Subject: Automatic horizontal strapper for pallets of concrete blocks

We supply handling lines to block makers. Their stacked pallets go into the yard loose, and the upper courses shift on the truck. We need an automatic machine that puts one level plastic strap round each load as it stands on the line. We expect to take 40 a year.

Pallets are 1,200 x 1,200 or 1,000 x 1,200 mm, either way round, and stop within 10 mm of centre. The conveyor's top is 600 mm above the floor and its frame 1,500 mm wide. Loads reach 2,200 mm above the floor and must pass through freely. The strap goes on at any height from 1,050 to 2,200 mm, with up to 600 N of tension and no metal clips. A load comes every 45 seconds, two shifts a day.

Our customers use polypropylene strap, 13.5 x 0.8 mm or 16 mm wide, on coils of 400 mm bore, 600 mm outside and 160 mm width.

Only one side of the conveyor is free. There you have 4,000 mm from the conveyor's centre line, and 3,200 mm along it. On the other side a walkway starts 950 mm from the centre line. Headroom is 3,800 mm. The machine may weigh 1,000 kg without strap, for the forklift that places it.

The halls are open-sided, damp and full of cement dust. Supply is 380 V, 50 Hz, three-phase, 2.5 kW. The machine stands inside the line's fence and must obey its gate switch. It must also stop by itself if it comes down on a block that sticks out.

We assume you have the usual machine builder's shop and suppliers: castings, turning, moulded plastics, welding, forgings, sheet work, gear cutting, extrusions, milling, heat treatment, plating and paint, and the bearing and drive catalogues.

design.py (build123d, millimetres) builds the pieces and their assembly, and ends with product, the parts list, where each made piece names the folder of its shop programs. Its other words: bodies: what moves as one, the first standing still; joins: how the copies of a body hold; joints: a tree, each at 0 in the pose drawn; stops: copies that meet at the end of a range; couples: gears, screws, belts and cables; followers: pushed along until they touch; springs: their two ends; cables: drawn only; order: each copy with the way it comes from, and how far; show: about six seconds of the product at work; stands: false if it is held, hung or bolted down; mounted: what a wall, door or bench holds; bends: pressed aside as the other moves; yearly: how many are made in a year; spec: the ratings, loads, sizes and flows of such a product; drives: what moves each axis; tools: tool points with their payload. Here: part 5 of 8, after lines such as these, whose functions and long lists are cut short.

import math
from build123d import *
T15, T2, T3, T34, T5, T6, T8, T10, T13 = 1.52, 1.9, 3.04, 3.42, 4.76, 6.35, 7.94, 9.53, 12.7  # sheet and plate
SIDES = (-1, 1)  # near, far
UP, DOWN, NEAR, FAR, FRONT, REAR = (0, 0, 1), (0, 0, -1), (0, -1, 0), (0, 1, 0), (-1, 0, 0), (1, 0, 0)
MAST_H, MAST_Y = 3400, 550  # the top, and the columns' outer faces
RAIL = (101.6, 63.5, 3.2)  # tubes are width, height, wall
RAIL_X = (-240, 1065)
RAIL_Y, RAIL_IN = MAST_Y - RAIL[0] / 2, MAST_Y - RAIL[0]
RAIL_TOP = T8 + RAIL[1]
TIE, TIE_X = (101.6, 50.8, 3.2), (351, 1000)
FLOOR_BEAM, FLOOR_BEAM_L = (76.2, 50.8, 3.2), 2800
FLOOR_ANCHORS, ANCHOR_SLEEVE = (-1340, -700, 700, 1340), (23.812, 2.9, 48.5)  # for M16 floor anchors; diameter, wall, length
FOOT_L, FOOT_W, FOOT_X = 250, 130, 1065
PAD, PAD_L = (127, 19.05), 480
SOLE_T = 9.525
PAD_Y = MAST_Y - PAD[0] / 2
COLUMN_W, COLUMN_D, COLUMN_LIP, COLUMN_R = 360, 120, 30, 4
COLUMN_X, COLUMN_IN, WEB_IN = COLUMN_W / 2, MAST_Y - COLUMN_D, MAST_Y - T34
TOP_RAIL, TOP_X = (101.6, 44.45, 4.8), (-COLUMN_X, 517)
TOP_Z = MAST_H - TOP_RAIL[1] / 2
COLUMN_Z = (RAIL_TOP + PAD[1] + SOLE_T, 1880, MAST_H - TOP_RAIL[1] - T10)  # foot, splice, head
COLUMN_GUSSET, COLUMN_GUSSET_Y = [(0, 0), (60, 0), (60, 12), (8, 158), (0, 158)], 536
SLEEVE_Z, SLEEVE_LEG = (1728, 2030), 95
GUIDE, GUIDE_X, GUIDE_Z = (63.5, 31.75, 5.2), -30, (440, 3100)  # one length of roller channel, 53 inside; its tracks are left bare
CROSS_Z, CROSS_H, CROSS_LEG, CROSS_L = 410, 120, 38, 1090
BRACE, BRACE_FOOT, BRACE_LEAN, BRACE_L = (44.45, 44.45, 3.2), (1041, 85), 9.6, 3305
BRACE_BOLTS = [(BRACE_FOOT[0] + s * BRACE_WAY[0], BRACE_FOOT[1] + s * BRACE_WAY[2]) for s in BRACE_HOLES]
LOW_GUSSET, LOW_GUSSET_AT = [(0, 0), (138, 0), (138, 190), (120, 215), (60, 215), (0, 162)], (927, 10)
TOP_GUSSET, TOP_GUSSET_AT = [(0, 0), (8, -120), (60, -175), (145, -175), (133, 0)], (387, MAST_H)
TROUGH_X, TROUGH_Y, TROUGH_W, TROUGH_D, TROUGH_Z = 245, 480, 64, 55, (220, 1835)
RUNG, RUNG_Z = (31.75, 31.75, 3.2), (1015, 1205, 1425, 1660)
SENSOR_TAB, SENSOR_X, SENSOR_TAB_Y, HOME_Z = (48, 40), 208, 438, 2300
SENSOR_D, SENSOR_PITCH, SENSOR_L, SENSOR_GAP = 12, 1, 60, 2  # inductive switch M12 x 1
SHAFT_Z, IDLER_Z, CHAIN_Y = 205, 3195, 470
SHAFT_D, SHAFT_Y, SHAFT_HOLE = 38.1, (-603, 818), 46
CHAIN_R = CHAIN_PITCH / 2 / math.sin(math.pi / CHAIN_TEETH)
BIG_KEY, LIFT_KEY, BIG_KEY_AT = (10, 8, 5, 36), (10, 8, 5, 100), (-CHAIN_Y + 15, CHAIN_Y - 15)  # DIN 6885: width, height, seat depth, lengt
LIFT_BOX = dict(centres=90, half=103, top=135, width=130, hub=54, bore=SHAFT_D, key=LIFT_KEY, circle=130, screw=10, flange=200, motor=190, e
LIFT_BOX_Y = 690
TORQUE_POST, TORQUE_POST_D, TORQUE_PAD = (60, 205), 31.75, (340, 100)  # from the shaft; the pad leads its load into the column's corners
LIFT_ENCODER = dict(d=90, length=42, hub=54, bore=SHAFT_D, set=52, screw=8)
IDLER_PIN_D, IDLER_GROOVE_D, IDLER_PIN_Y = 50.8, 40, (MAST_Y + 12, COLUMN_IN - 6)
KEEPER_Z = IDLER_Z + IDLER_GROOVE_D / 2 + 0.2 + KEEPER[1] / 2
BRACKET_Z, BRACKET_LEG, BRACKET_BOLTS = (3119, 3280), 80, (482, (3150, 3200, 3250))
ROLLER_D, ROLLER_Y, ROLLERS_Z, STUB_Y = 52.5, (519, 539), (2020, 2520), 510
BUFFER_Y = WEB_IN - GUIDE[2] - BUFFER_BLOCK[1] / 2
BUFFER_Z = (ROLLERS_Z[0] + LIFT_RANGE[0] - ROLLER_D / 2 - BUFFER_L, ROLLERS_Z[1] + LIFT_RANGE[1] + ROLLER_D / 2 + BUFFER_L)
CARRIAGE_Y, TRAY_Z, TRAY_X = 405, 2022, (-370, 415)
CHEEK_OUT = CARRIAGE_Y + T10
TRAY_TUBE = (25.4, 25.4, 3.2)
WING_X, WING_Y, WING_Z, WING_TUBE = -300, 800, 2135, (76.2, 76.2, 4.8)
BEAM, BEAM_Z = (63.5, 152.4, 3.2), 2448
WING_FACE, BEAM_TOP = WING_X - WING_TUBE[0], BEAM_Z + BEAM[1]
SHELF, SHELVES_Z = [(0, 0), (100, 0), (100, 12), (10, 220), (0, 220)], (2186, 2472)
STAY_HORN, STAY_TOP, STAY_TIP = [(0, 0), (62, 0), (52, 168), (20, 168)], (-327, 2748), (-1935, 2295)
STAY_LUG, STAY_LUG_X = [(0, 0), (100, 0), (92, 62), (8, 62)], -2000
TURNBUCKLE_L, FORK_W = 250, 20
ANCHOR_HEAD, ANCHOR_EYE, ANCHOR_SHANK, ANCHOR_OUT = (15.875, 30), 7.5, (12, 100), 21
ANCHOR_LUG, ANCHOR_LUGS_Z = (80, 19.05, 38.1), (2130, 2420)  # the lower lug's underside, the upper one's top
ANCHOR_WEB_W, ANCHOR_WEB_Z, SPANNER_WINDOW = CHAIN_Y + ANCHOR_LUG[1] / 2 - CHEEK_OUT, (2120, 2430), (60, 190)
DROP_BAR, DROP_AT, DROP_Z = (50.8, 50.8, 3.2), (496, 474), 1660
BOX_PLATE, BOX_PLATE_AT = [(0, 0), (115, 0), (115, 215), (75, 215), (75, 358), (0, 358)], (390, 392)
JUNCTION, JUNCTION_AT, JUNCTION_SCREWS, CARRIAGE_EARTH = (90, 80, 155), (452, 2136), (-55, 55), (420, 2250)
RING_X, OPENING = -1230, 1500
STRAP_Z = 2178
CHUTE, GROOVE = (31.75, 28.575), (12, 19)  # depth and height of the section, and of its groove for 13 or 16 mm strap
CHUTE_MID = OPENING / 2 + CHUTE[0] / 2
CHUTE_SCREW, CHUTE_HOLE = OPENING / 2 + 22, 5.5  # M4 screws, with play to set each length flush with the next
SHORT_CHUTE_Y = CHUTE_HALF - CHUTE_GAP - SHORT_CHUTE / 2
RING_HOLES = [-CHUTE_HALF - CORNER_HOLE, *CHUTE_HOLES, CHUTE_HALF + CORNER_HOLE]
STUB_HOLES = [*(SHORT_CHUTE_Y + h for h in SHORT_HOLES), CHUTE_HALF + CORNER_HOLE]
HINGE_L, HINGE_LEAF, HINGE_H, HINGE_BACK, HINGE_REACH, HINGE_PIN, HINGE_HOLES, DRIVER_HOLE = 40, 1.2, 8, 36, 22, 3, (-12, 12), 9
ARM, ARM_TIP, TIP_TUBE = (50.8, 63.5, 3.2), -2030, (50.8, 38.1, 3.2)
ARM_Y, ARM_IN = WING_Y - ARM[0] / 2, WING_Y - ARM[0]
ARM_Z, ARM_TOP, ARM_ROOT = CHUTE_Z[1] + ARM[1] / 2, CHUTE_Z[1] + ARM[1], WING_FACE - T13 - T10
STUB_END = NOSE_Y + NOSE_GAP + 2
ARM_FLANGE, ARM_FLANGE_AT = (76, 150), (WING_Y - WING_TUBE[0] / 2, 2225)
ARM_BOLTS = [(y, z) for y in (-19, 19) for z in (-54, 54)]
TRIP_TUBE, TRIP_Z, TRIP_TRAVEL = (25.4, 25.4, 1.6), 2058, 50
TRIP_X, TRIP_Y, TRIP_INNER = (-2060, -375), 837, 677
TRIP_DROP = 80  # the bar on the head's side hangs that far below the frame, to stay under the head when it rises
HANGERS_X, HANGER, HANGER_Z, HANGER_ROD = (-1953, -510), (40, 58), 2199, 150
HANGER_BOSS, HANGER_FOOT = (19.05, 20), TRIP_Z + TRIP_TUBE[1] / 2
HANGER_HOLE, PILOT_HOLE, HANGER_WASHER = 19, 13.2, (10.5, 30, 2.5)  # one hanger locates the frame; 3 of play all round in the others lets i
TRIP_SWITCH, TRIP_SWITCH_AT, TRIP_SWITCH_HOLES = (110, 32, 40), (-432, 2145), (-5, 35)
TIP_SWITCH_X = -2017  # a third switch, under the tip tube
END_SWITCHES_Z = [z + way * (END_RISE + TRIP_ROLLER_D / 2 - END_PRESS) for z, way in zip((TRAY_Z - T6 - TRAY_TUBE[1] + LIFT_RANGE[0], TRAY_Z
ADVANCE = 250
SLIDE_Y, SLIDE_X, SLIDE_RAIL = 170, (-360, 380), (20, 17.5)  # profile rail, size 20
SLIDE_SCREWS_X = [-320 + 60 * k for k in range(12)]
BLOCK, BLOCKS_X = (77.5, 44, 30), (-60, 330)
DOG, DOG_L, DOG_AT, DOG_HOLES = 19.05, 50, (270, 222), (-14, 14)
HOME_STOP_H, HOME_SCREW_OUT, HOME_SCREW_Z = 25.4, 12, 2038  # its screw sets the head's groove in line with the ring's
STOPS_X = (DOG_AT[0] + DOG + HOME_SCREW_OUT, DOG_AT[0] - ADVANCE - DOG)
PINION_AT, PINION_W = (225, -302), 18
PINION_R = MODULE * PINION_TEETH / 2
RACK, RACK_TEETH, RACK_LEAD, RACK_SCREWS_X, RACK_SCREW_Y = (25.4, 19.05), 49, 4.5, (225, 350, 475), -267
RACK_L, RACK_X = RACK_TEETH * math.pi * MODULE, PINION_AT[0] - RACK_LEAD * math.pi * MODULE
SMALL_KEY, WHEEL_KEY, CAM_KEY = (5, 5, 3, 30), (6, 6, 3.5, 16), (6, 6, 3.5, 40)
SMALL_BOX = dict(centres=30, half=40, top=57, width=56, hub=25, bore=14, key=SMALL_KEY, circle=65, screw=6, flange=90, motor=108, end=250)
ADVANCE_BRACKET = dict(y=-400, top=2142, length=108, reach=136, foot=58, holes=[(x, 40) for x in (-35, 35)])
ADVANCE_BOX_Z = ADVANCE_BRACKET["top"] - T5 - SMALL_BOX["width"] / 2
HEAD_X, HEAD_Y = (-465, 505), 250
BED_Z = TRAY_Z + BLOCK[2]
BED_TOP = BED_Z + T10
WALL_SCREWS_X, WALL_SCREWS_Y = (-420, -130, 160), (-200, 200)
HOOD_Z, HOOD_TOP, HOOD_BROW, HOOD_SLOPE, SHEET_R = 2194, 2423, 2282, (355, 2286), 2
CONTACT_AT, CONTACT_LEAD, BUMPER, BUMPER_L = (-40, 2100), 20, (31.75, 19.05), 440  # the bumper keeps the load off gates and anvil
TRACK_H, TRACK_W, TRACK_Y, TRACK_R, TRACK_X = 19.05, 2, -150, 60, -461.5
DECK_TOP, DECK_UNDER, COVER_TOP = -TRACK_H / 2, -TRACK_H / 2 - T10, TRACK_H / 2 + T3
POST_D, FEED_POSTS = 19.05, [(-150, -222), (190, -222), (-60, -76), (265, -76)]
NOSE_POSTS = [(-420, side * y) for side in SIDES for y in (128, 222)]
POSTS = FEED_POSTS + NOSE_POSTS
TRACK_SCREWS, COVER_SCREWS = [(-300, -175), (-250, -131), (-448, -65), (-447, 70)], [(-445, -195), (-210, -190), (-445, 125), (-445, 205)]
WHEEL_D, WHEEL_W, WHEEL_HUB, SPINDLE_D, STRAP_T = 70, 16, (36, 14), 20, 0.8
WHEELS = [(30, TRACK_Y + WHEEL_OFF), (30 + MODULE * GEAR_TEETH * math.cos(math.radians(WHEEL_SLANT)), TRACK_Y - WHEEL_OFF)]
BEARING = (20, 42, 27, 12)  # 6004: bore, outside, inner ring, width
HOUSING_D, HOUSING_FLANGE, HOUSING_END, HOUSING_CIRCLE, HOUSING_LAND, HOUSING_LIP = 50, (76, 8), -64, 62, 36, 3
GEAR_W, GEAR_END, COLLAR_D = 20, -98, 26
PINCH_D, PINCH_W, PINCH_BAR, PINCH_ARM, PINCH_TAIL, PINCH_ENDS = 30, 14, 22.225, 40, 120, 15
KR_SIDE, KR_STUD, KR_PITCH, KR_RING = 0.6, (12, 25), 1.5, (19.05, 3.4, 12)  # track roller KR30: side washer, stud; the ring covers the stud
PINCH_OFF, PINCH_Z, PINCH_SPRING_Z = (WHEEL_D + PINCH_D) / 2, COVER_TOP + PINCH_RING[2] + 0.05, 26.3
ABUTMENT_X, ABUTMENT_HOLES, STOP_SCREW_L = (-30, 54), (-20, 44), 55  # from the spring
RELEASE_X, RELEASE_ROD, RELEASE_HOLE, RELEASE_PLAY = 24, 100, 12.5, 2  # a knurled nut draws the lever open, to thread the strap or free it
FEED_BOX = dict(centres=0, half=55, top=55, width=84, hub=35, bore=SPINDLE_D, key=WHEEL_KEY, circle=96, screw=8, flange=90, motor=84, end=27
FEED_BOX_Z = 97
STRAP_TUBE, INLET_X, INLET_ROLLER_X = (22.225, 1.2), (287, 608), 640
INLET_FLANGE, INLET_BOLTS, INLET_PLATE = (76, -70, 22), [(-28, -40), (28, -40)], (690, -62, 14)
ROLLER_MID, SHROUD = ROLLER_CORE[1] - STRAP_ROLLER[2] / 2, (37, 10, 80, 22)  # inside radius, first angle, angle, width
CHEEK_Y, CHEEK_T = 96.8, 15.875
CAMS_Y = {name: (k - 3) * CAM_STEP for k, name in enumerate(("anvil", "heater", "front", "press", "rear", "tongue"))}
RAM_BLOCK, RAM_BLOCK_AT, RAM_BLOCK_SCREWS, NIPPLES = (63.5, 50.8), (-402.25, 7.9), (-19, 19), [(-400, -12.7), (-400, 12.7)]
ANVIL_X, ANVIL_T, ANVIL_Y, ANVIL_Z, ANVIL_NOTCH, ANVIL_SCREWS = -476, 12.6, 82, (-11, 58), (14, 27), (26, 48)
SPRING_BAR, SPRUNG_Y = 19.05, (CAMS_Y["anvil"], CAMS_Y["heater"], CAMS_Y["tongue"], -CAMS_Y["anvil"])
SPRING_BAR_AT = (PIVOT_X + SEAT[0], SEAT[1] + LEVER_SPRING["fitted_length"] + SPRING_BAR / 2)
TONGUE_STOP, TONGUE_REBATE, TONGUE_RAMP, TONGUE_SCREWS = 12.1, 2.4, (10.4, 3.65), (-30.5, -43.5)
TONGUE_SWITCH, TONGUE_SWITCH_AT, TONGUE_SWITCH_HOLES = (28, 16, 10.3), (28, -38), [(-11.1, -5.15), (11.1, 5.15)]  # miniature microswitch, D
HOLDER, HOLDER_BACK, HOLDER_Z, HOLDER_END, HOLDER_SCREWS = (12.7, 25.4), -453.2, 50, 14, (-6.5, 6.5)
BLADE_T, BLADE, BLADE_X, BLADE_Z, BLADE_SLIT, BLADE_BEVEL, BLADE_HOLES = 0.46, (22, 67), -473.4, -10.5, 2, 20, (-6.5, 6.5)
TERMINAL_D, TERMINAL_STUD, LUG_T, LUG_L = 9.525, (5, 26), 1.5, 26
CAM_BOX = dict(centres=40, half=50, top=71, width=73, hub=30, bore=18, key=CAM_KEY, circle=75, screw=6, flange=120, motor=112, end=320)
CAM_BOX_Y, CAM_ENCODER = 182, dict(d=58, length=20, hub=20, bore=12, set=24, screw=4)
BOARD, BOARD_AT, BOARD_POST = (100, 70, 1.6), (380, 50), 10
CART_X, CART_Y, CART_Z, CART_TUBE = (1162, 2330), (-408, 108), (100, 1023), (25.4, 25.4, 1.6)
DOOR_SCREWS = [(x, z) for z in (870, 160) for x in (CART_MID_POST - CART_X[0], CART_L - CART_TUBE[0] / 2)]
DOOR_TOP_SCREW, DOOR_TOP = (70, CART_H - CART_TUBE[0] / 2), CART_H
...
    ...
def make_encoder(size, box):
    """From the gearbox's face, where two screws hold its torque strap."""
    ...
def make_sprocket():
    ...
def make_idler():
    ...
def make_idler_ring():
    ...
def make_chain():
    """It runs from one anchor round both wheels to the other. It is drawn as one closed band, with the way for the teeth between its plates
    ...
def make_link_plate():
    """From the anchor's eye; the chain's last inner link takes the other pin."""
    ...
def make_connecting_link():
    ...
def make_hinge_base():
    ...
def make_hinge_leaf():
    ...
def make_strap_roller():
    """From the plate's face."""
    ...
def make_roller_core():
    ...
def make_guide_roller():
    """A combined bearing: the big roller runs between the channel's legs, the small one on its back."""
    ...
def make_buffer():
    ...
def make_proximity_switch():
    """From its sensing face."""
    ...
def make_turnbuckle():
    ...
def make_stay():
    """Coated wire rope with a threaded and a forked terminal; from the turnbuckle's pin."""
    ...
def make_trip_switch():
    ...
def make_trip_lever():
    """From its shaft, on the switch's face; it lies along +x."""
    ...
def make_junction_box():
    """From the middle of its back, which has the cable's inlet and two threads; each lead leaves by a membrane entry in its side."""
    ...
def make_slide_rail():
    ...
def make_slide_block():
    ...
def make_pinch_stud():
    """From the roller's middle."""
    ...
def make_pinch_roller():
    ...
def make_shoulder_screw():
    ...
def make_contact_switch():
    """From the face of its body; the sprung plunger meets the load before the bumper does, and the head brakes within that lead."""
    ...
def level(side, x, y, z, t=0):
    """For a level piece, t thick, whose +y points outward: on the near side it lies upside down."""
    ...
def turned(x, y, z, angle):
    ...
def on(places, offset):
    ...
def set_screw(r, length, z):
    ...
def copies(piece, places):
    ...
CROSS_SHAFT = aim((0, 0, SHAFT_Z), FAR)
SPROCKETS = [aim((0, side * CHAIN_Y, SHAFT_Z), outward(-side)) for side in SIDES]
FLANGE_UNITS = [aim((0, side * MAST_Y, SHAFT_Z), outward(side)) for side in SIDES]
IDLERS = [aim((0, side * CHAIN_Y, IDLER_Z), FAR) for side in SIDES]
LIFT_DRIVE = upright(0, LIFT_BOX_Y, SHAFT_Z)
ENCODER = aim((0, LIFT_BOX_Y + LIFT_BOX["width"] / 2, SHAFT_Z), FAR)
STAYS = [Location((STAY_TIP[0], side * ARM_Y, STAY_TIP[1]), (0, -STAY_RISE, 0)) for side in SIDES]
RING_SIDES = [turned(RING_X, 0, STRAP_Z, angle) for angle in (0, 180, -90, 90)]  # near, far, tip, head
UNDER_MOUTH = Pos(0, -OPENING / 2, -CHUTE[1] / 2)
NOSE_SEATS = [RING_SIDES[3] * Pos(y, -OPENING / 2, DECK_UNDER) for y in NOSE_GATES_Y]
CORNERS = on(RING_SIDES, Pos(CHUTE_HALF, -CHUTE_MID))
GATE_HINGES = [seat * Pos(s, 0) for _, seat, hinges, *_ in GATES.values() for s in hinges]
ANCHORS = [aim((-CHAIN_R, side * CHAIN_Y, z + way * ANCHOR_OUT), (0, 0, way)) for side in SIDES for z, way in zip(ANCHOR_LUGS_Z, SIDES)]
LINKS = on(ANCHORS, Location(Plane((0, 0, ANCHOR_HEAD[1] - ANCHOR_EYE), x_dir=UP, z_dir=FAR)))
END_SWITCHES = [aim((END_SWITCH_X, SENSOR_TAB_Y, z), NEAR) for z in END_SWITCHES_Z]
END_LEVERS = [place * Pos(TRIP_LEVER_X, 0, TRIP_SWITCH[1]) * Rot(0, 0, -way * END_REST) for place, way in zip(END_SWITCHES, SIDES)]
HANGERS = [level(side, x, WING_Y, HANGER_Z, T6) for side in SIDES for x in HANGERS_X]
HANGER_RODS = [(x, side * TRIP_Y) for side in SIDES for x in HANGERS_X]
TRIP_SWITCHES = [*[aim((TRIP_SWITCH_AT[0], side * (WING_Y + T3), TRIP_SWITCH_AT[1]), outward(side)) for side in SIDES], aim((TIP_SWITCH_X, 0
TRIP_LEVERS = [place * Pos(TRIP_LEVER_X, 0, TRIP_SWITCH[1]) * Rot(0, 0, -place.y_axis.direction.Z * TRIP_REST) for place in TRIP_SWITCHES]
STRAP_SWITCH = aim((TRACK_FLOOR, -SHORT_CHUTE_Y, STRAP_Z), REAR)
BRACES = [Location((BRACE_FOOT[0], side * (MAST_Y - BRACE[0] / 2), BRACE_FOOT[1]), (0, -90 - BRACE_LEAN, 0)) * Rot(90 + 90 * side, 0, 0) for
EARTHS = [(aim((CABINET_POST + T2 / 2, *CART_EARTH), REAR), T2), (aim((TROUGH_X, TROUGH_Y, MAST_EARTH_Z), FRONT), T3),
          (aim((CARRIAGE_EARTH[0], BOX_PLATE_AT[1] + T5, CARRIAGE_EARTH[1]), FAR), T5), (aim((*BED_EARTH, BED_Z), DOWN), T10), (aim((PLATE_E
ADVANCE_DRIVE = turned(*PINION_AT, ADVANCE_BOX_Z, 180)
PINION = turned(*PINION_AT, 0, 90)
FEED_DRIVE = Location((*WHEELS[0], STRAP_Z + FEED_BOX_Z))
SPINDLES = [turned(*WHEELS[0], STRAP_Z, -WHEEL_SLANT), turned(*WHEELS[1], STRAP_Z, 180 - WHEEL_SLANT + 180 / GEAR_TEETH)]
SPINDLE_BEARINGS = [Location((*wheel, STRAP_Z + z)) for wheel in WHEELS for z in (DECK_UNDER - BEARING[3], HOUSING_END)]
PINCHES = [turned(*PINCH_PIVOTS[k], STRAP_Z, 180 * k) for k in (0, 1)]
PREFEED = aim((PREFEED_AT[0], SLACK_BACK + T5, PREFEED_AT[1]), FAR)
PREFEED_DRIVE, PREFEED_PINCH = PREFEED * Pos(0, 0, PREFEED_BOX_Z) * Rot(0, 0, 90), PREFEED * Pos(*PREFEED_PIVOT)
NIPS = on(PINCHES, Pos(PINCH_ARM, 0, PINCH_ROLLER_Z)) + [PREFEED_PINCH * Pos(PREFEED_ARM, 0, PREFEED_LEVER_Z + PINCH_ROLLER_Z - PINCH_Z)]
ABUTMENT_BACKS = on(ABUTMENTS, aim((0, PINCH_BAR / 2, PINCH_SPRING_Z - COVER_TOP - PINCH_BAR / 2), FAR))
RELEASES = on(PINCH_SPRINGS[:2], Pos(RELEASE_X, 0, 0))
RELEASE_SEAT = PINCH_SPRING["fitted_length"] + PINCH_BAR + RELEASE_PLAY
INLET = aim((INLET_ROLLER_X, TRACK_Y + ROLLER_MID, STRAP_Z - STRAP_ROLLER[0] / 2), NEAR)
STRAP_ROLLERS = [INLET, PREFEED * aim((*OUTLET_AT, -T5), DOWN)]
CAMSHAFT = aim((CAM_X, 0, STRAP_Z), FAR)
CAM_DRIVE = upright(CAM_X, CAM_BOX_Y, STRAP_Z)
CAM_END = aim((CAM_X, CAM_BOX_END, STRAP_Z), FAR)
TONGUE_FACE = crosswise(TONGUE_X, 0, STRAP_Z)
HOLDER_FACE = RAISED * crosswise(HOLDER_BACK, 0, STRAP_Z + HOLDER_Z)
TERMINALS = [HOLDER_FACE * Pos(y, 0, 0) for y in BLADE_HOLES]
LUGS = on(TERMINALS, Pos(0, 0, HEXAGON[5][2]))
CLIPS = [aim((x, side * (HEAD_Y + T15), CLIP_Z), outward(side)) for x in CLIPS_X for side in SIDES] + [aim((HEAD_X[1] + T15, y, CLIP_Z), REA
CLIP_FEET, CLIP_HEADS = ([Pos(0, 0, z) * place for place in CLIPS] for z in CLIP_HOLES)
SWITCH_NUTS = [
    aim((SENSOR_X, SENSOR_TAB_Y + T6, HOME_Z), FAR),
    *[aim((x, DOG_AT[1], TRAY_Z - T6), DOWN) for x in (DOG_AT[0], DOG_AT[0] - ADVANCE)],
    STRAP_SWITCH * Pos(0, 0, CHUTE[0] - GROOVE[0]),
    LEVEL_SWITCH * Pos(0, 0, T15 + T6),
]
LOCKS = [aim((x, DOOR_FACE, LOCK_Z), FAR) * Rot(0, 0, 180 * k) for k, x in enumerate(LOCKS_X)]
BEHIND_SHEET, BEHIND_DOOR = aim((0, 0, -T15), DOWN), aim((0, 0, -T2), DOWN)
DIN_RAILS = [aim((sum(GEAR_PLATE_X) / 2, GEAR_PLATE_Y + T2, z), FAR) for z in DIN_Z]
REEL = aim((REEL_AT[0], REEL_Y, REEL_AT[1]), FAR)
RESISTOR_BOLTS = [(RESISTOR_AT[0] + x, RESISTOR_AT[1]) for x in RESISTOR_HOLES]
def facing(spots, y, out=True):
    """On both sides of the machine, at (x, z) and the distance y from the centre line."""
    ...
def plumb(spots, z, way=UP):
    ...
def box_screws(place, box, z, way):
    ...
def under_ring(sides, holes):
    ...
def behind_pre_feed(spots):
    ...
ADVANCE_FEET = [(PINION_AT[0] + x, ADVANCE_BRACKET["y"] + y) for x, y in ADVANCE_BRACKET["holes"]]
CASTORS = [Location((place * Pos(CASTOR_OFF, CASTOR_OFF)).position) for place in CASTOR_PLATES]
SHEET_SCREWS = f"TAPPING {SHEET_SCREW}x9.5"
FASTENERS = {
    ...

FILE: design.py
    "Anchor lock nut": ("ISO4035 M12", on(ANCHORS, Pos(0, 0, -ANCHOR_OUT))),
    "Anchor nut": ("ISO7040 M12", on(ANCHORS, aim((0, 0, -ANCHOR_OUT - ANCHOR_LUG[2]), DOWN))),
    "End switch screw": ("ISO4762 M5x25", [place * Pos(x, 0, TRIP_SWITCH[1] - 12) for place in END_SWITCHES for x in TRIP_SWITCH_HOLES]),
    "Earth bolt": ("ISO4017 M6x20", [place for place, _ in EARTHS]),
    "Earth nut": ("ISO4032 M6", [place * aim((0, 0, -t), DOWN) for place, t in EARTHS]),
    "Junction screw": ("ISO4762 M6x12", [aim((JUNCTION_AT[0], BOX_PLATE_AT[1] + T5, JUNCTION_AT[1] + z), FAR) for z in JUNCTION_SCREWS]),
    "Arm bolt": ("ISO4017 M10x20", [aim((ARM_ROOT, side * ARM_FLANGE_AT[0] + y, ARM_FLANGE_AT[1] + z), FRONT) for side in SIDES for y, z in ARM_BOLTS]),
    "Stay bolt": ("ISO4017 M10x35", facing([STAY_TIP, STAY_TOP], ARM_Y + FORK_W / 2)),
    "Stay nut": ("ISO7040 M10", facing([STAY_TIP, STAY_TOP], ARM_Y - FORK_W / 2, False)),
    "Stay lock nut": ("ISO4035 M10", on(STAYS, aim((TURNBUCKLE_L, 0, 0), REAR))),
    "Chute screw": ("ISO4762 M4x35", under_ring(RING_SIDES[:2], RING_HOLES) + under_ring(RING_SIDES[3:], [side * s for side in SIDES for s in STUB_HOLES])),
    "Tip screw": ("ISO4762 M4x60", under_ring(RING_SIDES[2:3], RING_HOLES)),
    "Hinge screw": ("ISO7380 M4x8", [place * aim((x, y, -HINGE_LEAF), DOWN) for place in GATE_HINGES for x, y in hinge_screws([0])]),
    "Hanger rod": (f"ROD M10x{HANGER_ROD}", plumb(HANGER_RODS, HANGER_FOOT + 3 + HANGER_ROD)),
    "Frame nut": ("ISO4032 M10", plumb(HANGER_RODS, HANGER_FOOT + HANGER_BOSS[1])),
    "Stop nut": ("ISO7040 M10", plumb(HANGER_RODS, HANGER_Z - TRIP_TRAVEL - HANGER_WASHER[2], DOWN)),
    "Hanger washer": ("washer DIN 9021 M10", plumb(HANGER_RODS, HANGER_Z - TRIP_TRAVEL - HANGER_WASHER[2]) + plumb(HANGER_RODS, HANGER_Z + T6)),
    "Hanger nut": ("ISO7040 M10", plumb(HANGER_RODS, HANGER_Z + T6 + HANGER_WASHER[2])),
    "Switch screw": ("ISO4762 M5x30", [place * Pos(x, 0, TRIP_SWITCH[1] - 12) for place in TRIP_SWITCHES for x in TRIP_SWITCH_HOLES]),
    "Switch screw nut": ("ISO4032 M5", [place * aim((x, 0, -T3), DOWN) for place in TRIP_SWITCHES for x in TRIP_SWITCH_HOLES]),
    "Rail screw": ("ISO7380 M6x16", plumb([(x, side * SLIDE_Y) for side in SIDES for x in SLIDE_SCREWS_X], TRAY_Z - T6, DOWN)),
    "Stop screw": ("ISO4762 M6x20", plumb([(x, DOG_AT[1] + y) for x in STOPS_X for y in DOG_HOLES], TRAY_Z - T6, DOWN)),
    "Home screw": ("ISO4017 M8x45", [aim((DOG_AT[0] + DOG / 2 + 45, DOG_AT[1], HOME_SCREW_Z), REAR)]),
    "Home nut": ("ISO4032 M8", [aim((STOPS_X[0] + DOG / 2, DOG_AT[1], HOME_SCREW_Z), REAR)]),
    "Advance foot bolt": ("ISO4762 M8x20", plumb(ADVANCE_FEET, TRAY_Z - T6, DOWN)),
    "Advance box screw": ("ISO4762 M6x16", box_screws(ADVANCE_DRIVE, SMALL_BOX, T5, UP)),
    "Shaft washer": ("washer DIN 9021 5.3 x 22", plumb([PINION_AT], PINION_Z + PINION_L) + [PREFEED * Pos(0, 0, PREFEED_END)]),
    "Shaft screw": ("ISO4762 M5x12", plumb([PINION_AT], PINION_Z + PINION_L + 2) + [PREFEED * Pos(0, 0, PREFEED_END + 2)]),
    "Block screw": ("ISO4762 M5x16", plumb(BLOCK_SCREWS, BED_TOP)),
    "Rack screw": ("ISO4762 M6x25", plumb(DOG_SCREWS, BED_TOP)),
    "Post screw": ("ISO4762 M6x25", plumb(POSTS, BED_Z, DOWN)),
    "Cheek bolt": ("ISO4762 M8x25", plumb(CHEEK_BOLTS, BED_Z, DOWN)),
    "Feed foot bolt": ("ISO4762 M8x16", plumb(FEED_FEET, BED_TOP + T5)),
    "Cam foot bolt": ("ISO4762 M8x25", plumb(CAM_FEET, BED_Z, DOWN)),
    "Foot nut": ("ISO4032 M8", plumb(CAM_FEET, BED_TOP + T5) + plumb(ADVANCE_FEET, TRAY_Z + T5)),
    "Deck screw": ("ISO4762 M6x45", plumb(FEED_POSTS, STRAP_Z + COVER_TOP)),
    "Track screw": ("ISO10642 M6x30", plumb(TRACK_SCREWS, STRAP_Z - DECK_TOP)),
    "Nose screw": ("ISO10642 M6x40", plumb(NOSE_POSTS, STRAP_Z - DECK_TOP)),
    "Housing screw": ("ISO4762 M5x16", plumb(HOUSING_SCREWS, STRAP_Z + DECK_UNDER - HOUSING_FLANGE[1], DOWN)),
    "Wheel set screw": ("ISO4026 M6x8", on(SPINDLES, set_screw(SPINDLE_D / 2, 8, WHEEL_SET_Z))),
    "Gear set screw": ("ISO4026 M6x8", on(SPINDLES, set_screw(SPINDLE_D / 2, 8, GEAR_SET_Z))),
    "Abutment screw": ("ISO4762 M6x55", plumb(ABUTMENT_SCREWS, STRAP_Z + COVER_TOP + PINCH_BAR)),
    "Pinch stop screw": (f"ISO4017 M8x{STOP_SCREW_L}", ABUTMENT_BACKS),
    "Release rod": (f"ROD M6x{RELEASE_ROD}", on(RELEASES, Pos(0, 0, RELEASE_ROD - PINCH_BAR))),
    "Release lock nut": ("ISO4032 M6", RELEASES),
    "Release washer": ("washer DIN 9021 M6", on(RELEASES, Pos(0, 0, RELEASE_SEAT))),
    "Release nut": ("DIN466 M6", on(RELEASES, Pos(0, 0, RELEASE_SEAT + WASHERS["washer DIN 9021 M6"][2]))),
    "Inlet bolt": ("ISO7380 M6x16", [aim((INLET_FACE + T5, TRACK_Y + y, STRAP_Z + z), REAR) for y, z in INLET_BOLTS]),
    "Inlet nut": ("ISO4032 M6", [aim((HEAD_X[1], TRACK_Y + y, STRAP_Z + z), FRONT) for y, z in INLET_BOLTS]),
    "Roller screw": ("ISO7380 M8x20", on(STRAP_ROLLERS, aim((0, 0, -T5), DOWN))),
    "Feed box screw": ("ISO4762 M8x20", box_screws(FEED_DRIVE, FEED_BOX, T5, UP)),
    "Cam box screw": ("ISO4762 M6x16", box_screws(CAM_DRIVE, CAM_BOX, T5, UP)),
    "Cam encoder screw": ("ISO7380 M6x12", [CAM_END * Pos(x, y, 3) for x, y in around(CAM_BOX["circle"], 2)]),
    "Hub set screw": ("ISO4026 M4x4", [CAM_END * set_screw(CAM_ENCODER["bore"] / 2, 4, CAM_ENCODER["set"])]),
    "Ram block screw": ("ISO10642 M8x30", facing([(RAM_BLOCK_AT[0] + x, STRAP_Z + RAM_BLOCK_AT[1]) for x in RAM_BLOCK_SCREWS], CHEEK_Y + CHEEK_T)),
    "Spring bar bolt": ("ISO4762 M8x25", facing([(SPRING_BAR_AT[0], STRAP_Z + SPRING_BAR_AT[1])], CHEEK_Y + CHEEK_T)),
    "Spring guide screw": ("ISO4762 M6x25", plumb([(SPRING_BAR_AT[0], y) for y in SPRUNG_Y], STRAP_Z + SPRING_BAR_AT[1] + SPRING_BAR / 2)),
    "Tongue screw": ("ISO10642 M5x16", [TONGUE_FACE * aim((CAMS_Y["tongue"], z, 0), DOWN) for z in TONGUE_SCREWS]),
    "Tongue switch screw": ("ISO7045 M3x16", [TONGUE_FACE * Pos(*TONGUE_SWITCH_AT) * aim((y, z, -TONGUE_SWITCH[2]), DOWN) for y, z in TONGUE_SWITCH_HOLES]),
    "Anvil screw": ("ISO10642 M5x25", [aim((ANVIL_X - ANVIL_T, side * CAMS_Y["anvil"], STRAP_Z + z), FRONT) for side in SIDES for z in ANVIL_SCREWS]),
    "Holder screw": ("ISO4762 M5x20", [HOLDER_FACE * aim((CAMS_Y["heater"], z, -HOLDER[0]), DOWN) for z in HOLDER_SCREWS]),
    "Blade screw": ("ISO7045 M3x5", on(TERMINALS, aim((0, 0, BLADE_X - HOLDER_BACK), DOWN))),
    "Terminal nut": ("ISO4032 M5", TERMINALS + on(LUGS, Pos(0, 0, LUG_T))),
    "Board screw": ("ISO7045 M3x6", plumb(BOARD_POSTS, BED_TOP + BOARD_POST + BOARD[2])),
    "Transformer screw": ("ISO4762 M5x10", plumb(TRANSFORMER_SCREWS, BED_TOP + 2)),
    "Contact nut": ("ISO4035 M12", [aim((HEAD_X[0] - T15, *CONTACT_AT), FRONT)]),
    "Wall screw": ("ISO7380 M4x10", facing([(x, BED_Z + T10 / 2) for x in WALL_SCREWS_X], HEAD_Y + T15) + [aim((HEAD_X[1] + T15, y, BED_Z + T10 / 2), REAR) for y in WALL_SCREWS_Y]),
    "Bumper screw": ("ISO10642 M4x45", [aim((HEAD_X[0] - T15 - BUMPER[0], y, BED_Z + T10 / 2), FRONT) for y in WALL_SCREWS_Y]),
    "Castor nut": ("ISO4032 M12", on(CASTORS, Pos(0, 0, T6))),
    "Clip screw": (SHEET_SCREWS, on(CLIP_FEET, Pos(0, 0, T3))),
    "Hood nut": ("CLINCH M5", on(CLIP_HEADS, BEHIND_SHEET)),
    "Door screw": (SHEET_SCREWS, [aim((CART_X[0] + x, CART_Y[0] - T15, CART_Z[0] + z), NEAR) for x, z in [DOOR_TOP_SCREW, *DOOR_SCREWS]]),
    "End screw": (SHEET_SCREWS, [aim((CART_X[1] + T15, CART_Y[0] + y, CART_Z[0] + z), REAR) for y, z in END_HOLES]),
    "Box screw": ("ISO7380 M6x10", plumb(BOX_SCREWS, CART_Z[1], DOWN)),
    "DIN rail screw": (SHEET_SCREWS, [place * Pos(x, 0, 1) for place in DIN_RAILS for x in DIN_SCREWS]),
    "Plate standoff": (f"STANDOFF M6x{STANDOFF[1]}", [aim((x, CABINET_Y, z), FAR) for x, z in STANDOFFS]),
    "Plate screw": ("ISO7380 M6x10", [aim((x, GEAR_PLATE_Y + T2, z), FAR) for x, z in STANDOFFS]),
    "Resistor bolt": ("ISO4762 M5x12", plumb(RESISTOR_BOLTS, CART_DECK + T15 + 2)),
    "Resistor nut": ("ISO4032 M5", plumb(RESISTOR_BOLTS, CART_DECK, DOWN)),
    "Lock screw": ("ISO7380 M5x10", on(LOCKS, aim((0, 0, LOCK_BACK - 4), DOWN))),
    "Pre-feed stud": ("STUD M5x15", [PREFEED * Pos(x, y, -T5 - T15) for x, y in PREFEED_STUDS]),
    "Pre-feed nut": ("ISO4032 M5", [PREFEED * Pos(x, y) for x, y in PREFEED_STUDS]),
    "Pre-feed box screw": ("ISO10642 M6x45", behind_pre_feed(around(SMALL_BOX["circle"]))),
    "Pre-feed screw": ("ISO10642 M6x40", behind_pre_feed([PREFEED_PIVOT, *PREFEED_ABUTMENT_SCREWS])),
    "Pre-feed lock nut": ("ISO7040 M6", [PREFEED_PINCH * Pos(0, 0, PIVOT_TUBE[2] + WASHERS["washer DIN 9021 M6"][2]), *[PREFEED * Pos(x, y, PINCH_BAR) for x, y in PREFEED_ABUTMENT_SCREWS]]),
    "Lever washer": ("ISO7089 M12", [PREFEED_PINCH]),
    "Pivot washer": ("washer DIN 9021 M6", [PREFEED_PINCH * Pos(0, 0, PIVOT_TUBE[2])]),
    "Thrust washer": ("washer DIN 9021 M16", [REEL * Pos(0, 0, REEL_HUB_L)]),
    "Brake washer": ("ISO7089 M16", [REEL * Pos(0, 0, REEL_HUB_L + 3 + BRAKE_SPRING["fitted_length"])]),
    "Brake nut": ("ISO7040 M16", [REEL * Pos(0, 0, REEL_HUB_L + 6 + BRAKE_SPRING["fitted_length"])]),
}

# Fasteners of one standard and size are one piece, whatever they hold; its copies are numbered through its uses.
SHARED = {
    "Nut M5": ("Switch screw nut", "Resistor nut", "Pre-feed nut"),
    "Nut M6": ("Release lock nut", "Inlet nut"),
    "Nut M8": ("Guide nut", "Keeper nut", "Gusset nut", "Home nut", "Foot nut"),
    "Nut M10": ("Splice nut", "Bracket nut", "Cross nut", "Brace nut", "Frame nut"),
    "Lock nut M10": ("Stay nut", "Stop nut", "Hanger nut"),
    "Bolt M8x20": ("Keeper bolt", "Gusset bolt"),
    "Bolt M10x20": ("Splice bolt", "Bracket bolt", "Cross bolt", "Torque arm bolt", "Arm bolt"),
    "Washer M12": ("Flange washer", "Lever washer"),
    "Washer M16": ("Sole washer", "Brake washer"),
    "Wide washer M6": ("Release washer", "Pivot washer"),
    "Button screw M6x10": ("Box screw", "Plate screw"),
    "Button screw M6x16": ("Rail screw", "Inlet bolt"),
    "Cap screw M5x12": ("Shaft screw", "Resistor bolt"),
    "Cap screw M5x16": ("Block screw", "Housing screw"),
    "Cap screw M6x16": ("Advance box screw", "Cam box screw"),
    "Cap screw M6x25": ("Rack screw", "Post screw", "Spring guide screw"),
    "Cap screw M8x20": ("Advance foot bolt", "Feed box screw"),
    "Cap screw M8x25": ("Cheek bolt", "Cam foot bolt", "Spring bar bolt"),
    "Countersunk screw M6x40": ("Nose screw", "Pre-feed screw"),
    "Set screw M6x8": ("Wheel set screw", "Gear set screw"),
    "Sheet screw": ("Clip screw", "Door screw", "End screw", "DIN rail screw"),
}


def fasteners(name):
    uses = SHARED.get(name, [name])
    return copies(make_standard(FASTENERS[uses[0]][0]), [place for use in uses for place in FASTENERS[use][1]])


def piece_of(use):
    return next((name for name, uses in SHARED.items() if use in uses), use)


def copy_of(use, number):
    uses = SHARED.get(piece_of(use), [use])
    return f"{piece_of(use)}-{number + sum(len(FASTENERS[other][1]) for other in uses[:uses.index(use)])}"


if __name__ == "__main__":
    assembly = Compound(children=[
        *copies(make_base_rail(), [Location((RAIL_X[0], side * RAIL_Y, T8 + RAIL[1] / 2)) for side in SIDES]),  # Base rail
        *copies(make_base_tie(), [along_y(x, -RAIL_IN, T8 + TIE[1] / 2) for x in TIE_X]),  # Base tie
        along_y(RAIL_X[0] - FLOOR_BEAM[0] / 2, 0, FLOOR_BEAM[1] / 2) * make_floor_beam(),  # Floor beam-1
        *copies(make_anchor_sleeve(), plumb([(RAIL_X[0] - FLOOR_BEAM[0] / 2, y) for y in FLOOR_ANCHORS], FLOOR_BEAM[2])),  # Anchor sleeve
        *copies(make_rear_foot(), [Location((FOOT_X, side * (MAST_Y - FOOT_W / 2), 0)) for side in SIDES]),  # Rear foot
        *copies(make_foot_rib(), [beside(side, MAST_Y - T6 - 1, T6, RAIL_X[1], T8) for side in SIDES]),  # Foot rib
        *copies(make_column_pad(), [Location((0, side * PAD_Y, RAIL_TOP + PAD[1] / 2)) for side in SIDES]),  # Column pad
        *copies(make_low_gusset(), [beside(side, MAST_Y, T6, *LOW_GUSSET_AT) for side in SIDES]),  # Low gusset
        *copies(make_column_sole(), [Location((0, side * PAD_Y, COLUMN_Z[0] - SOLE_T / 2)) for side in SIDES]),  # Column sole
        Location((0, -MAST_Y, COLUMN_Z[0])) * make_near_lower_column(),  # Near lower column-1
        Location((0, MAST_Y, COLUMN_Z[0])) * make_far_lower_column(),  # Far lower column-1
        Location((0, -MAST_Y, COLUMN_Z[1])) * make_near_upper_column(),  # Near upper column-1
        Location((0, MAST_Y, COLUMN_Z[1])) * make_far_upper_column(),  # Far upper column-1
        *copies(make_column_gusset(), [Rot(0, 0, angle) * beside(side * way, COLUMN_GUSSET_Y, T6, COLUMN_X, COLUMN_Z[0]) for side in SIDES for angle, way in ((0, 1), (180, -1))]),  # Column gusset
        *copies(make_bearing_backer(), [beside(side, WEB_IN - T10, T10, 0, SHAFT_Z) for side in SIDES]),  # Bearing backer
        *copies(make_column_cap(), [level(side, 0, MAST_Y - COLUMN_D / 2, COLUMN_Z[2], T10) for side in SIDES]),  # Column cap
        Location((0, -MAST_Y, SLEEVE_Z[0])) * make_near_sleeve(),  # Near sleeve-1
        Location((0, MAST_Y, SLEEVE_Z[0])) * make_far_sleeve(),  # Far sleeve-1
        *copies(make_idler_bracket(), [turned(0, side * COLUMN_IN, BRACKET_Z[0], 90 - 90 * side) for side in SIDES]),  # Idler bracket
        *copies(make_guide(), [turned(GUIDE_X, side * WEB_IN, GUIDE_Z[0], 90 + 90 * side) for side in SIDES]),  # Guide
        *copies(make_buffer_block(), [aim((GUIDE_X, side * BUFFER_Y, z), way) for side in SIDES for z, way in zip(BUFFER_Z, (DOWN, UP))]),  # Buffer block
        *copies(make_buffer(), [aim((GUIDE_X, side * BUFFER_Y, z), way) for side in SIDES for z, way in zip(BUFFER_Z, (UP, DOWN))]),  # Buffer
        *copies(make_top_rail(), [Location((TOP_X[0], side * RAIL_Y, TOP_Z)) for side in SIDES]),  # Top rail
        *copies(make_top_tie(), [along_y(x - way * TOP_RAIL[0] / 2, -RAIL_IN, TOP_Z) for x, way in zip(TOP_X, SIDES)]),  # Top tie
        *copies(make_top_gusset(), [beside(side, MAST_Y, T6, *TOP_GUSSET_AT) for side in SIDES]),  # Top gusset
        *copies(make_brace(), BRACES),  # Brace
        *copies(make_brace_sleeve(), facing(BRACE_BOLTS, MAST_Y - BRACE[2], False)),  # Brace sleeve
        crosswise(COLUMN_X, 0, CROSS_Z) * make_cross_member(),  # Cross member-1
        Location((TROUGH_X, TROUGH_Y, TROUGH_Z[0])) * make_trough(),  # Trough-1
        *copies(make_rung(), [Location((COLUMN_X, TROUGH_Y, z)) for z in RUNG_Z]),  # Rung
        beside(1, SENSOR_TAB_Y, T6, COLUMN_X, HOME_Z) * make_sensor_tab(),  # Sensor tab-1
        *copies(make_end_plate(), [beside(1, SENSOR_TAB_Y, T6, COLUMN_X, z) for z in END_SWITCHES_Z]),  # End plate
        *copies(make_trip_switch(), END_SWITCHES),  # End switch
        *copies(make_trip_lever(), END_LEVERS),  # End lever
        aim((SENSOR_X, CARRIAGE_Y + SENSOR_GAP, HOME_Z), FAR) * make_proximity_switch(),  # Lift switch-1
        *copies(make_ring_nut(SENSOR_D), SWITCH_NUTS),  # Switch nut
        CROSS_SHAFT * make_cross_shaft(),  # Cross shaft-1
        *copies(make_key(BIG_KEY), [CROSS_SHAFT * Pos(SHAFT_D / 2 - BIG_KEY[2], 0, z) for z in BIG_KEY_AT]),  # Shaft key
        CROSS_SHAFT * Pos(SHAFT_D / 2 - LIFT_KEY[2], 0, LIFT_BOX_Y) * make_key(LIFT_KEY),  # Lift key-1
        *copies(make_sprocket(), SPROCKETS),  # Sprocket
        *copies(make_flange_housing(), FLANGE_UNITS),  # Flange housing
        *copies(make_flange_ring(), FLANGE_UNITS),  # Flange ring
        LIFT_DRIVE * make_gearmotor(LIFT_BOX),  # Lift motor-1
        LIFT_DRIVE * make_hollow_shaft(LIFT_BOX),  # Lift output-1
        upright(0, LIFT_BOX_Y - LIFT_BOX["width"] / 2, SHAFT_Z) * make_torque_arm(),  # Torque arm-1
        aim((0, MAST_Y, SHAFT_Z + TORQUE_POST[1]), FAR) * make_torque_pad(),  # Torque pad-1
        aim((TORQUE_POST[0], MAST_Y + T13, SHAFT_Z + TORQUE_POST[1]), FAR) * make_torque_post(),  # Torque post-1
        ENCODER * make_encoder(LIFT_ENCODER, LIFT_BOX),  # Encoder-1
        ENCODER * make_encoder_hub(LIFT_ENCODER),  # Encoder hub-1
        *copies(make_idler_pin(), facing([(0, IDLER_Z)], IDLER_PIN_Y[0], False)),  # Idler pin
        *copies(make_idler_bush(), facing([(0, IDLER_Z)], IDLER_PIN_Y[1])),  # Idler bush
        *copies(make_keeper(), facing([(0, KEEPER_Z)], MAST_Y)),  # Keeper
        *copies(make_idler(), IDLERS),  # Idler
        *copies(make_idler_ring(), IDLERS),  # Idler ring
        *copies(make_chain(), [upright(0, side * CHAIN_Y, (SHAFT_Z + IDLER_Z) / 2) for side in SIDES]),  # Chain
        *copies(make_side_plate(), [beside(side, CARRIAGE_Y, T10, 0, TRAY_Z) for side in SIDES]),  # Side plate
        *copies(make_roller_stub(), facing([(GUIDE_X, z) for z in ROLLERS_Z], CARRIAGE_Y)),  # Roller stub
        *copies(make_guide_roller(), facing([(GUIDE_X, z) for z in ROLLERS_Z], STUB_Y)),  # Guide roller
        Location((0, 0, TRAY_Z - T6)) * make_tray(),  # Tray-1
        *copies(make_tray_side(), [Location((TRAY_X[0], side * (CARRIAGE_Y - TRAY_TUBE[0] / 2), TRAY_Z - T6 - TRAY_TUBE[1] / 2)) for side in SIDES]),  # Tray side
        *copies(make_tray_cross(), [along_y(x - way * TRAY_TUBE[0] / 2, TRAY_TUBE[0] - CARRIAGE_Y, TRAY_Z - T6 - TRAY_TUBE[1] / 2) for x, way in zip(TRAY_X, SIDES)]),  # Tray cross
        along_y(WING_X - BEAM[0] / 2, -WING_Y, BEAM_Z + BEAM[1] / 2) * make_beam(),  # Beam-1
        *copies(make_wing_tube(), [turned(WING_X - WING_TUBE[0] / 2, side * WING_Y, WING_Z + WING_TUBE[1] / 2, -90 * side) for side in SIDES]),  # Wing tube
        *copies(make_wing_post(), [along_z(WING_X - WING_TUBE[0] / 2, side * ARM_FLANGE_AT[0], WING_Z + WING_TUBE[1]) for side in SIDES]),  # Wing post
        *copies(make_arm_pad(), [along_z(WING_FACE - T13 / 2, side * ARM_FLANGE_AT[0], ARM_FLANGE_AT[1]) for side in SIDES]),  # Arm pad
        *copies(make_wing_web(), [crosswise(WING_X - tube_radius(WING_TUBE) - T3, side * (CARRIAGE_Y + WING_WEB[0] / 2), BEAM_Z - WING_WEB[1] / 2) for side in SIDES]),  # Wing web
        *copies(make_wing_end(), [beside(side, WING_Y, T3, WING_X, WING_Z) for side in SIDES]),  # Wing end
        *copies(make_shelf(), [level(side, WING_X, CHEEK_OUT, z, T6) for side in SIDES for z in SHELVES_Z]),  # Shelf
        *copies(make_stay_horn(), [beside(side, ARM_Y - T10 / 2, T10, WING_X - BEAM[0], BEAM_TOP) for side in SIDES]),  # Stay horn
        *copies(make_anchor_web(), [crosswise(-CHAIN_R + way * (ANCHOR_LUG[0] + T6) / 2 - T6 / 2, side * (CHEEK_OUT + ANCHOR_WEB_W / 2), sum(ANCHOR_WEB_Z) / 2) for side in SIDES for way in SIDES]),  # Anchor web
        *copies(make_anchor_lug(), on(ANCHORS, Pos(0, 0, -ANCHOR_OUT - ANCHOR_LUG[2] / 2))),  # Anchor lug
        *copies(make_chain_anchor(), ANCHORS),  # Chain anchor
        *copies(make_connecting_link(), LINKS),  # Connecting link
        *copies(make_link_plate(), LINKS),  # Link plate
        along_z(*DROP_AT, DROP_Z) * make_drop_bar(),  # Drop bar-1
        beside(1, BOX_PLATE_AT[1], T5, BOX_PLATE_AT[0], TRAY_Z) * make_box_plate(),  # Box plate-1
        upright(JUNCTION_AT[0], BOX_PLATE_AT[1], JUNCTION_AT[1]) * make_junction_box(),  # Junction box-1
        Location((ARM_TIP, -ARM_Y, ARM_Z)) * make_near_arm(),  # Near arm-1
        Location((ARM_TIP, ARM_Y, ARM_Z)) * make_far_arm(),  # Far arm-1
        along_y(RING_X - ARM_Y, 0, ARM_TOP - TIP_TUBE[1] / 2) * make_tip_tube(),  # Tip tube-1
        *copies(make_ring_stub(), [turned(RING_X + CHUTE_SCREW, side * STUB_END, ARM_Z, 90 * side) for side in SIDES]),  # Ring stub
        *copies(make_arm_flange(), [crosswise(ARM_ROOT, side * ARM_FLANGE_AT[0], ARM_FLANGE_AT[1]) for side in SIDES]),  # Arm flange
        *copies(make_arm_cap(), [crosswise(ARM_TIP - T3, side * ARM_Y, ARM_Z) for side in SIDES]),  # Arm cap
        *copies(make_stay_lug(), [beside(side, ARM_Y - T10 / 2, T10, STAY_LUG_X, ARM_TOP) for side in SIDES]),  # Stay lug
        *copies(make_turnbuckle(), STAYS),  # Turnbuckle
        *copies(make_stay(), STAYS),  # Stay
        *copies(make_long_chute(), on(RING_SIDES[:3], Pos(0, -CHUTE_MID))),  # Long chute
        RING_SIDES[3] * Pos(SHORT_CHUTE_Y, -CHUTE_MID) * make_short_chute(),  # Short chute-1
        RING_SIDES[3] * Pos(-SHORT_CHUTE_Y, -CHUTE_MID) * make_entry_chute(),  # Entry chute-1
        STRAP_SWITCH * make_proximity_switch(),  # Strap switch-1
        *copies(make_chute_corner(), CORNERS),  # Chute corner
        *copies(make_long_gate(), on(RING_SIDES[:3], UNDER_MOUTH)),  # Long gate
        RING_SIDES[3] * UNDER_MOUTH * make_exit_gate(),  # Exit gate-1
        RING_SIDES[3] * UNDER_MOUTH * make_entry_gate(),  # Entry gate-1
        *copies(make_corner_gate(), on(CORNERS, CORNER_SEAT)),  # Corner gate
        *copies(make_corner_lip(), on(CORNERS, CORNER_SEAT)),  # Corner lip
        *copies(make_nose_gate(), NOSE_SEATS),  # Nose gate
        *copies(make_hinge_base(), GATE_HINGES),  # Hinge base
        *copies(make_hinge_leaf(), GATE_HINGES),  # Hinge leaf
        *copies(make_tip_spacer(), [RING_SIDES[2] * Pos(s, -CHUTE_SCREW, CHUTE[1] / 2) for s in RING_HOLES]),  # Tip spacer
        *copies(make_hanger(), HANGERS[:3]),  # Hanger
        HANGERS[3] * make_pilot_hanger(),  # Pilot hanger
        *copies(make_switch_plate(), [*[beside(side, WING_Y, T3, *TRIP_SWITCH_AT) for side in SIDES], crosswise(TIP_SWITCH_X, 0, TRIP_SWITCH_AT[1])]),  # Switch plate
        *copies(make_trip_switch(), TRIP_SWITCHES),  # Trip switch
        *copies(make_trip_lever(), TRIP_LEVERS),  # Trip lever
        *copies(make_hanger_sleeve(), plumb(HANGER_RODS, HANGER_Z - TRIP_TRAVEL)),  # Hanger sleeve
        *copies(make_trip_rail(), [Location((TRIP_X[0], side * TRIP_Y, TRIP_Z)) for side in SIDES]),  # Trip rail
        *copies(make_hanger_boss(), plumb(HANGER_RODS, HANGER_FOOT)),  # Hanger boss
        *copies(make_trip_cross(), [along_y(x, TRIP_TUBE[0] / 2 - TRIP_Y, TRIP_Z) for x in (TRIP_X[0] + TRIP_TUBE[0] / 2, RING_X - TRIP_INNER)]),  # Trip cross
        *copies(make_trip_inner_rail(), [Location((RING_X - TRIP_INNER + TRIP_TUBE[0] / 2, side * TRIP_INNER, TRIP_Z)) for side in SIDES]),  # Trip inner rail
        *copies(make_trip_link(), [turned(TRIP_X[1] - TRIP_TUBE[0] / 2, side * (TRIP_INNER + TRIP_TUBE[0] / 2), TRIP_Z, 90 * side) for side in SIDES]),  # Trip link
        *copies(make_trip_post(), [along_z(RING_X + TRIP_INNER, side * TRIP_INNER, TRIP_Z - TRIP_DROP + TRIP_TUBE[1] / 2) for side in SIDES]),  # Trip post
        along_y(RING_X + TRIP_INNER, -TRIP_INNER - TRIP_TUBE[0] / 2, TRIP_Z - TRIP_DROP) * make_trip_bar(),  # Trip bar-1
        *copies(make_slide_rail(), [Location((SLIDE_X[0], side * SLIDE_Y, TRAY_Z)) for side in SIDES]),  # Slide rail
        *copies(make_slide_block(), [Location((x, side * SLIDE_Y, TRAY_Z)) for side in SIDES for x in BLOCKS_X]),  # Slide block
        *copies(make_stop_dog(), [along_y(*DOG_AT, BED_Z - DOG / 2), along_y(STOPS_X[1], DOG_AT[1], TRAY_Z + DOG / 2)]),  # Stop dog
        along_y(STOPS_X[0], DOG_AT[1], TRAY_Z) * make_home_stop(),  # Home stop-1
        *copies(make_proximity_switch(), plumb([DOG_AT, (DOG_AT[0] - ADVANCE, DOG_AT[1])], BED_Z - DOG - SENSOR_GAP, DOWN)),  # Advance switch
        Location((RACK_X, PINION_AT[1] + PINION_R, BED_Z - RACK[1] / 2)) * make_rack(),  # Rack-1
        PINION * Pos(0, 0, PINION_Z) * make_pinion(),  # Pinion-1
        *copies(make_key(SMALL_KEY), on([PINION * Pos(0, 0, ADVANCE_BOX_Z), PREFEED_DRIVE], Pos(SMALL_BOX["bore"] / 2 - SMALL_KEY[2], 0, 0))),  # Small key
        Location((*PINION_AT, TRAY_Z)) * make_pinion_bush(),  # Pinion bush-1
        CAMSHAFT * Pos(CAM_BOX["bore"] / 2 - CAM_KEY[2], 0, CAM_BOX_Y) * make_key(CAM_KEY),  # Cam key-1
        ADVANCE_DRIVE * make_gearmotor(SMALL_BOX, True),  # Advance motor-1
        PINION * Pos(0, 0, ADVANCE_BOX_Z) * make_hollow_shaft(SMALL_BOX),  # Advance output-1
        Location((PINION_AT[0], ADVANCE_BRACKET["y"], TRAY_Z)) * make_advance_bracket(),  # Advance bracket-1
        Location((0, 0, BED_Z)) * make_head_bed(),  # Head bed-1
        *copies(make_side_wall(), [beside(side, HEAD_Y, T15, 0, BED_Z) for side in SIDES]),  # Side wall
        crosswise(HEAD_X[0] - T15, 0, BED_Z) * make_front_wall(),  # Front wall-1
        aim((HEAD_X[0] - T15 - BUMPER[0] / 2, 0, BED_Z + T10 / 2), FRONT) * make_bumper(),  # Bumper-1
        crosswise(HEAD_X[1], 0, BED_Z) * make_rear_wall(),  # Rear wall-1
        Location((0, 0, HOOD_Z)) * make_hood(),  # Hood-1
        Location((0, 0, HOOD_Z)) * make_front_hood(),  # Front hood-1
        *copies(make_front_hood_side(), [beside(side, HEAD_Y, T15, 0, HOOD_Z) for side in SIDES]),  # Front hood side
        *copies(make_hood_side(), [beside(side, HEAD_Y, T15, 0, HOOD_Z) for side in SIDES]),  # Hood side
        *copies(make_hood_clip(), CLIPS),  # Hood clip
        *copies(make_thumb_screw(10), on(CLIP_HEADS, Pos(0, 0, T3))),  # Hood screw
        aim((INLET_X[0], TRACK_Y, STRAP_Z), REAR) * make_inlet_tube(),  # Inlet tube-1
        crosswise(INLET_FACE, TRACK_Y, STRAP_Z) * make_inlet_flange(),  # Inlet flange-1
        upright(0, TRACK_Y + ROLLER_MID + T5, STRAP_Z) * make_inlet_plate(),  # Inlet plate-1
        INLET * make_shroud(),  # Shroud-1
        *copies(make_strap_roller(), STRAP_ROLLERS),  # Strap roller
        *copies(make_roller_core(), STRAP_ROLLERS),  # Roller core
        aim((HEAD_X[0], *CONTACT_AT), FRONT) * make_contact_switch(),  # Contact switch-1
        *copies(make_deck_post(), plumb(POSTS, BED_TOP)),  # Deck post
        Location((0, 0, STRAP_Z + DECK_UNDER)) * make_deck(),  # Deck-1
        Location((0, 0, STRAP_Z + DECK_UNDER)) * make_exit_deck(),  # Exit deck-1
        Location((0, 0, STRAP_Z + DECK_TOP)) * make_outer_guide(),  # Outer guide-1
        Location((0, 0, STRAP_Z + DECK_TOP)) * make_inner_guide(),  # Inner guide-1
        Location((0, 0, STRAP_Z + DECK_TOP)) * make_exit_guide(),  # Exit guide-1
        Location((0, 0, STRAP_Z - DECK_TOP)) * make_feed_cover(),  # Feed cover-1
        Location((0, 0, STRAP_Z - DECK_TOP)) * make_track_cover(),  # Track cover-1
        Location((0, 0, STRAP_Z - DECK_TOP)) * make_exit_cover(),  # Exit cover-1
        *copies(make_thumb_screw(30), plumb(COVER_SCREWS, STRAP_Z + COVER_TOP)),  # Cover screw
        *copies(make_spindle_housing(), plumb(WHEELS, STRAP_Z + DECK_UNDER, DOWN)),  # Spindle housing

        *copies(make_bearing_spacer(), plumb(WHEELS, STRAP_Z + HOUSING_END + BEARING[3])),  # Bearing spacer
        *copies(make_bearing_ring(BEARING, True), SPINDLE_BEARINGS),  # Spindle outer ring
        *copies(make_bearing_ring(BEARING, False), SPINDLE_BEARINGS),  # Spindle inner ring
        SPINDLES[0] * make_drive_spindle(),  # Drive spindle-1
        SPINDLES[1] * make_short_spindle(),  # Short spindle-1
        *copies(make_key(WHEEL_KEY), [place * Pos(SPINDLE_D / 2 - WHEEL_KEY[2], 0, z) for place, z in [*[(p, z) for p in SPINDLES for z in WHEEL_KEYS_Z], (SPINDLES[0], FEED_BOX_Z)]]),  # Wheel key
        *copies(make_strap_wheel(), SPINDLES),  # Strap wheel
        *copies(make_spur_gear(), on(SPINDLES, Pos(0, 0, GEAR_END))),  # Spur gear
        *copies(make_pinch_lever(), on(PINCHES, Pos(0, 0, PINCH_Z + PINCH_BAR / 2))),  # Pinch lever
        *copies(make_pinch_stud(), NIPS),  # Pinch stud
        *copies(make_pinch_roller(), NIPS),  # Pinch roller
        *copies(make_roller_ring(), on(NIPS, Pos(0, 0, PINCH_W / 2 + KR_SIDE))),  # Roller ring
        *copies(make_pinch_ring(), on(PINCHES, Pos(0, 0, COVER_TOP))),  # Pinch ring
        *copies(make_shoulder_screw(), on(PINCHES, Pos(0, 0, DECK_TOP))),  # Shoulder screw
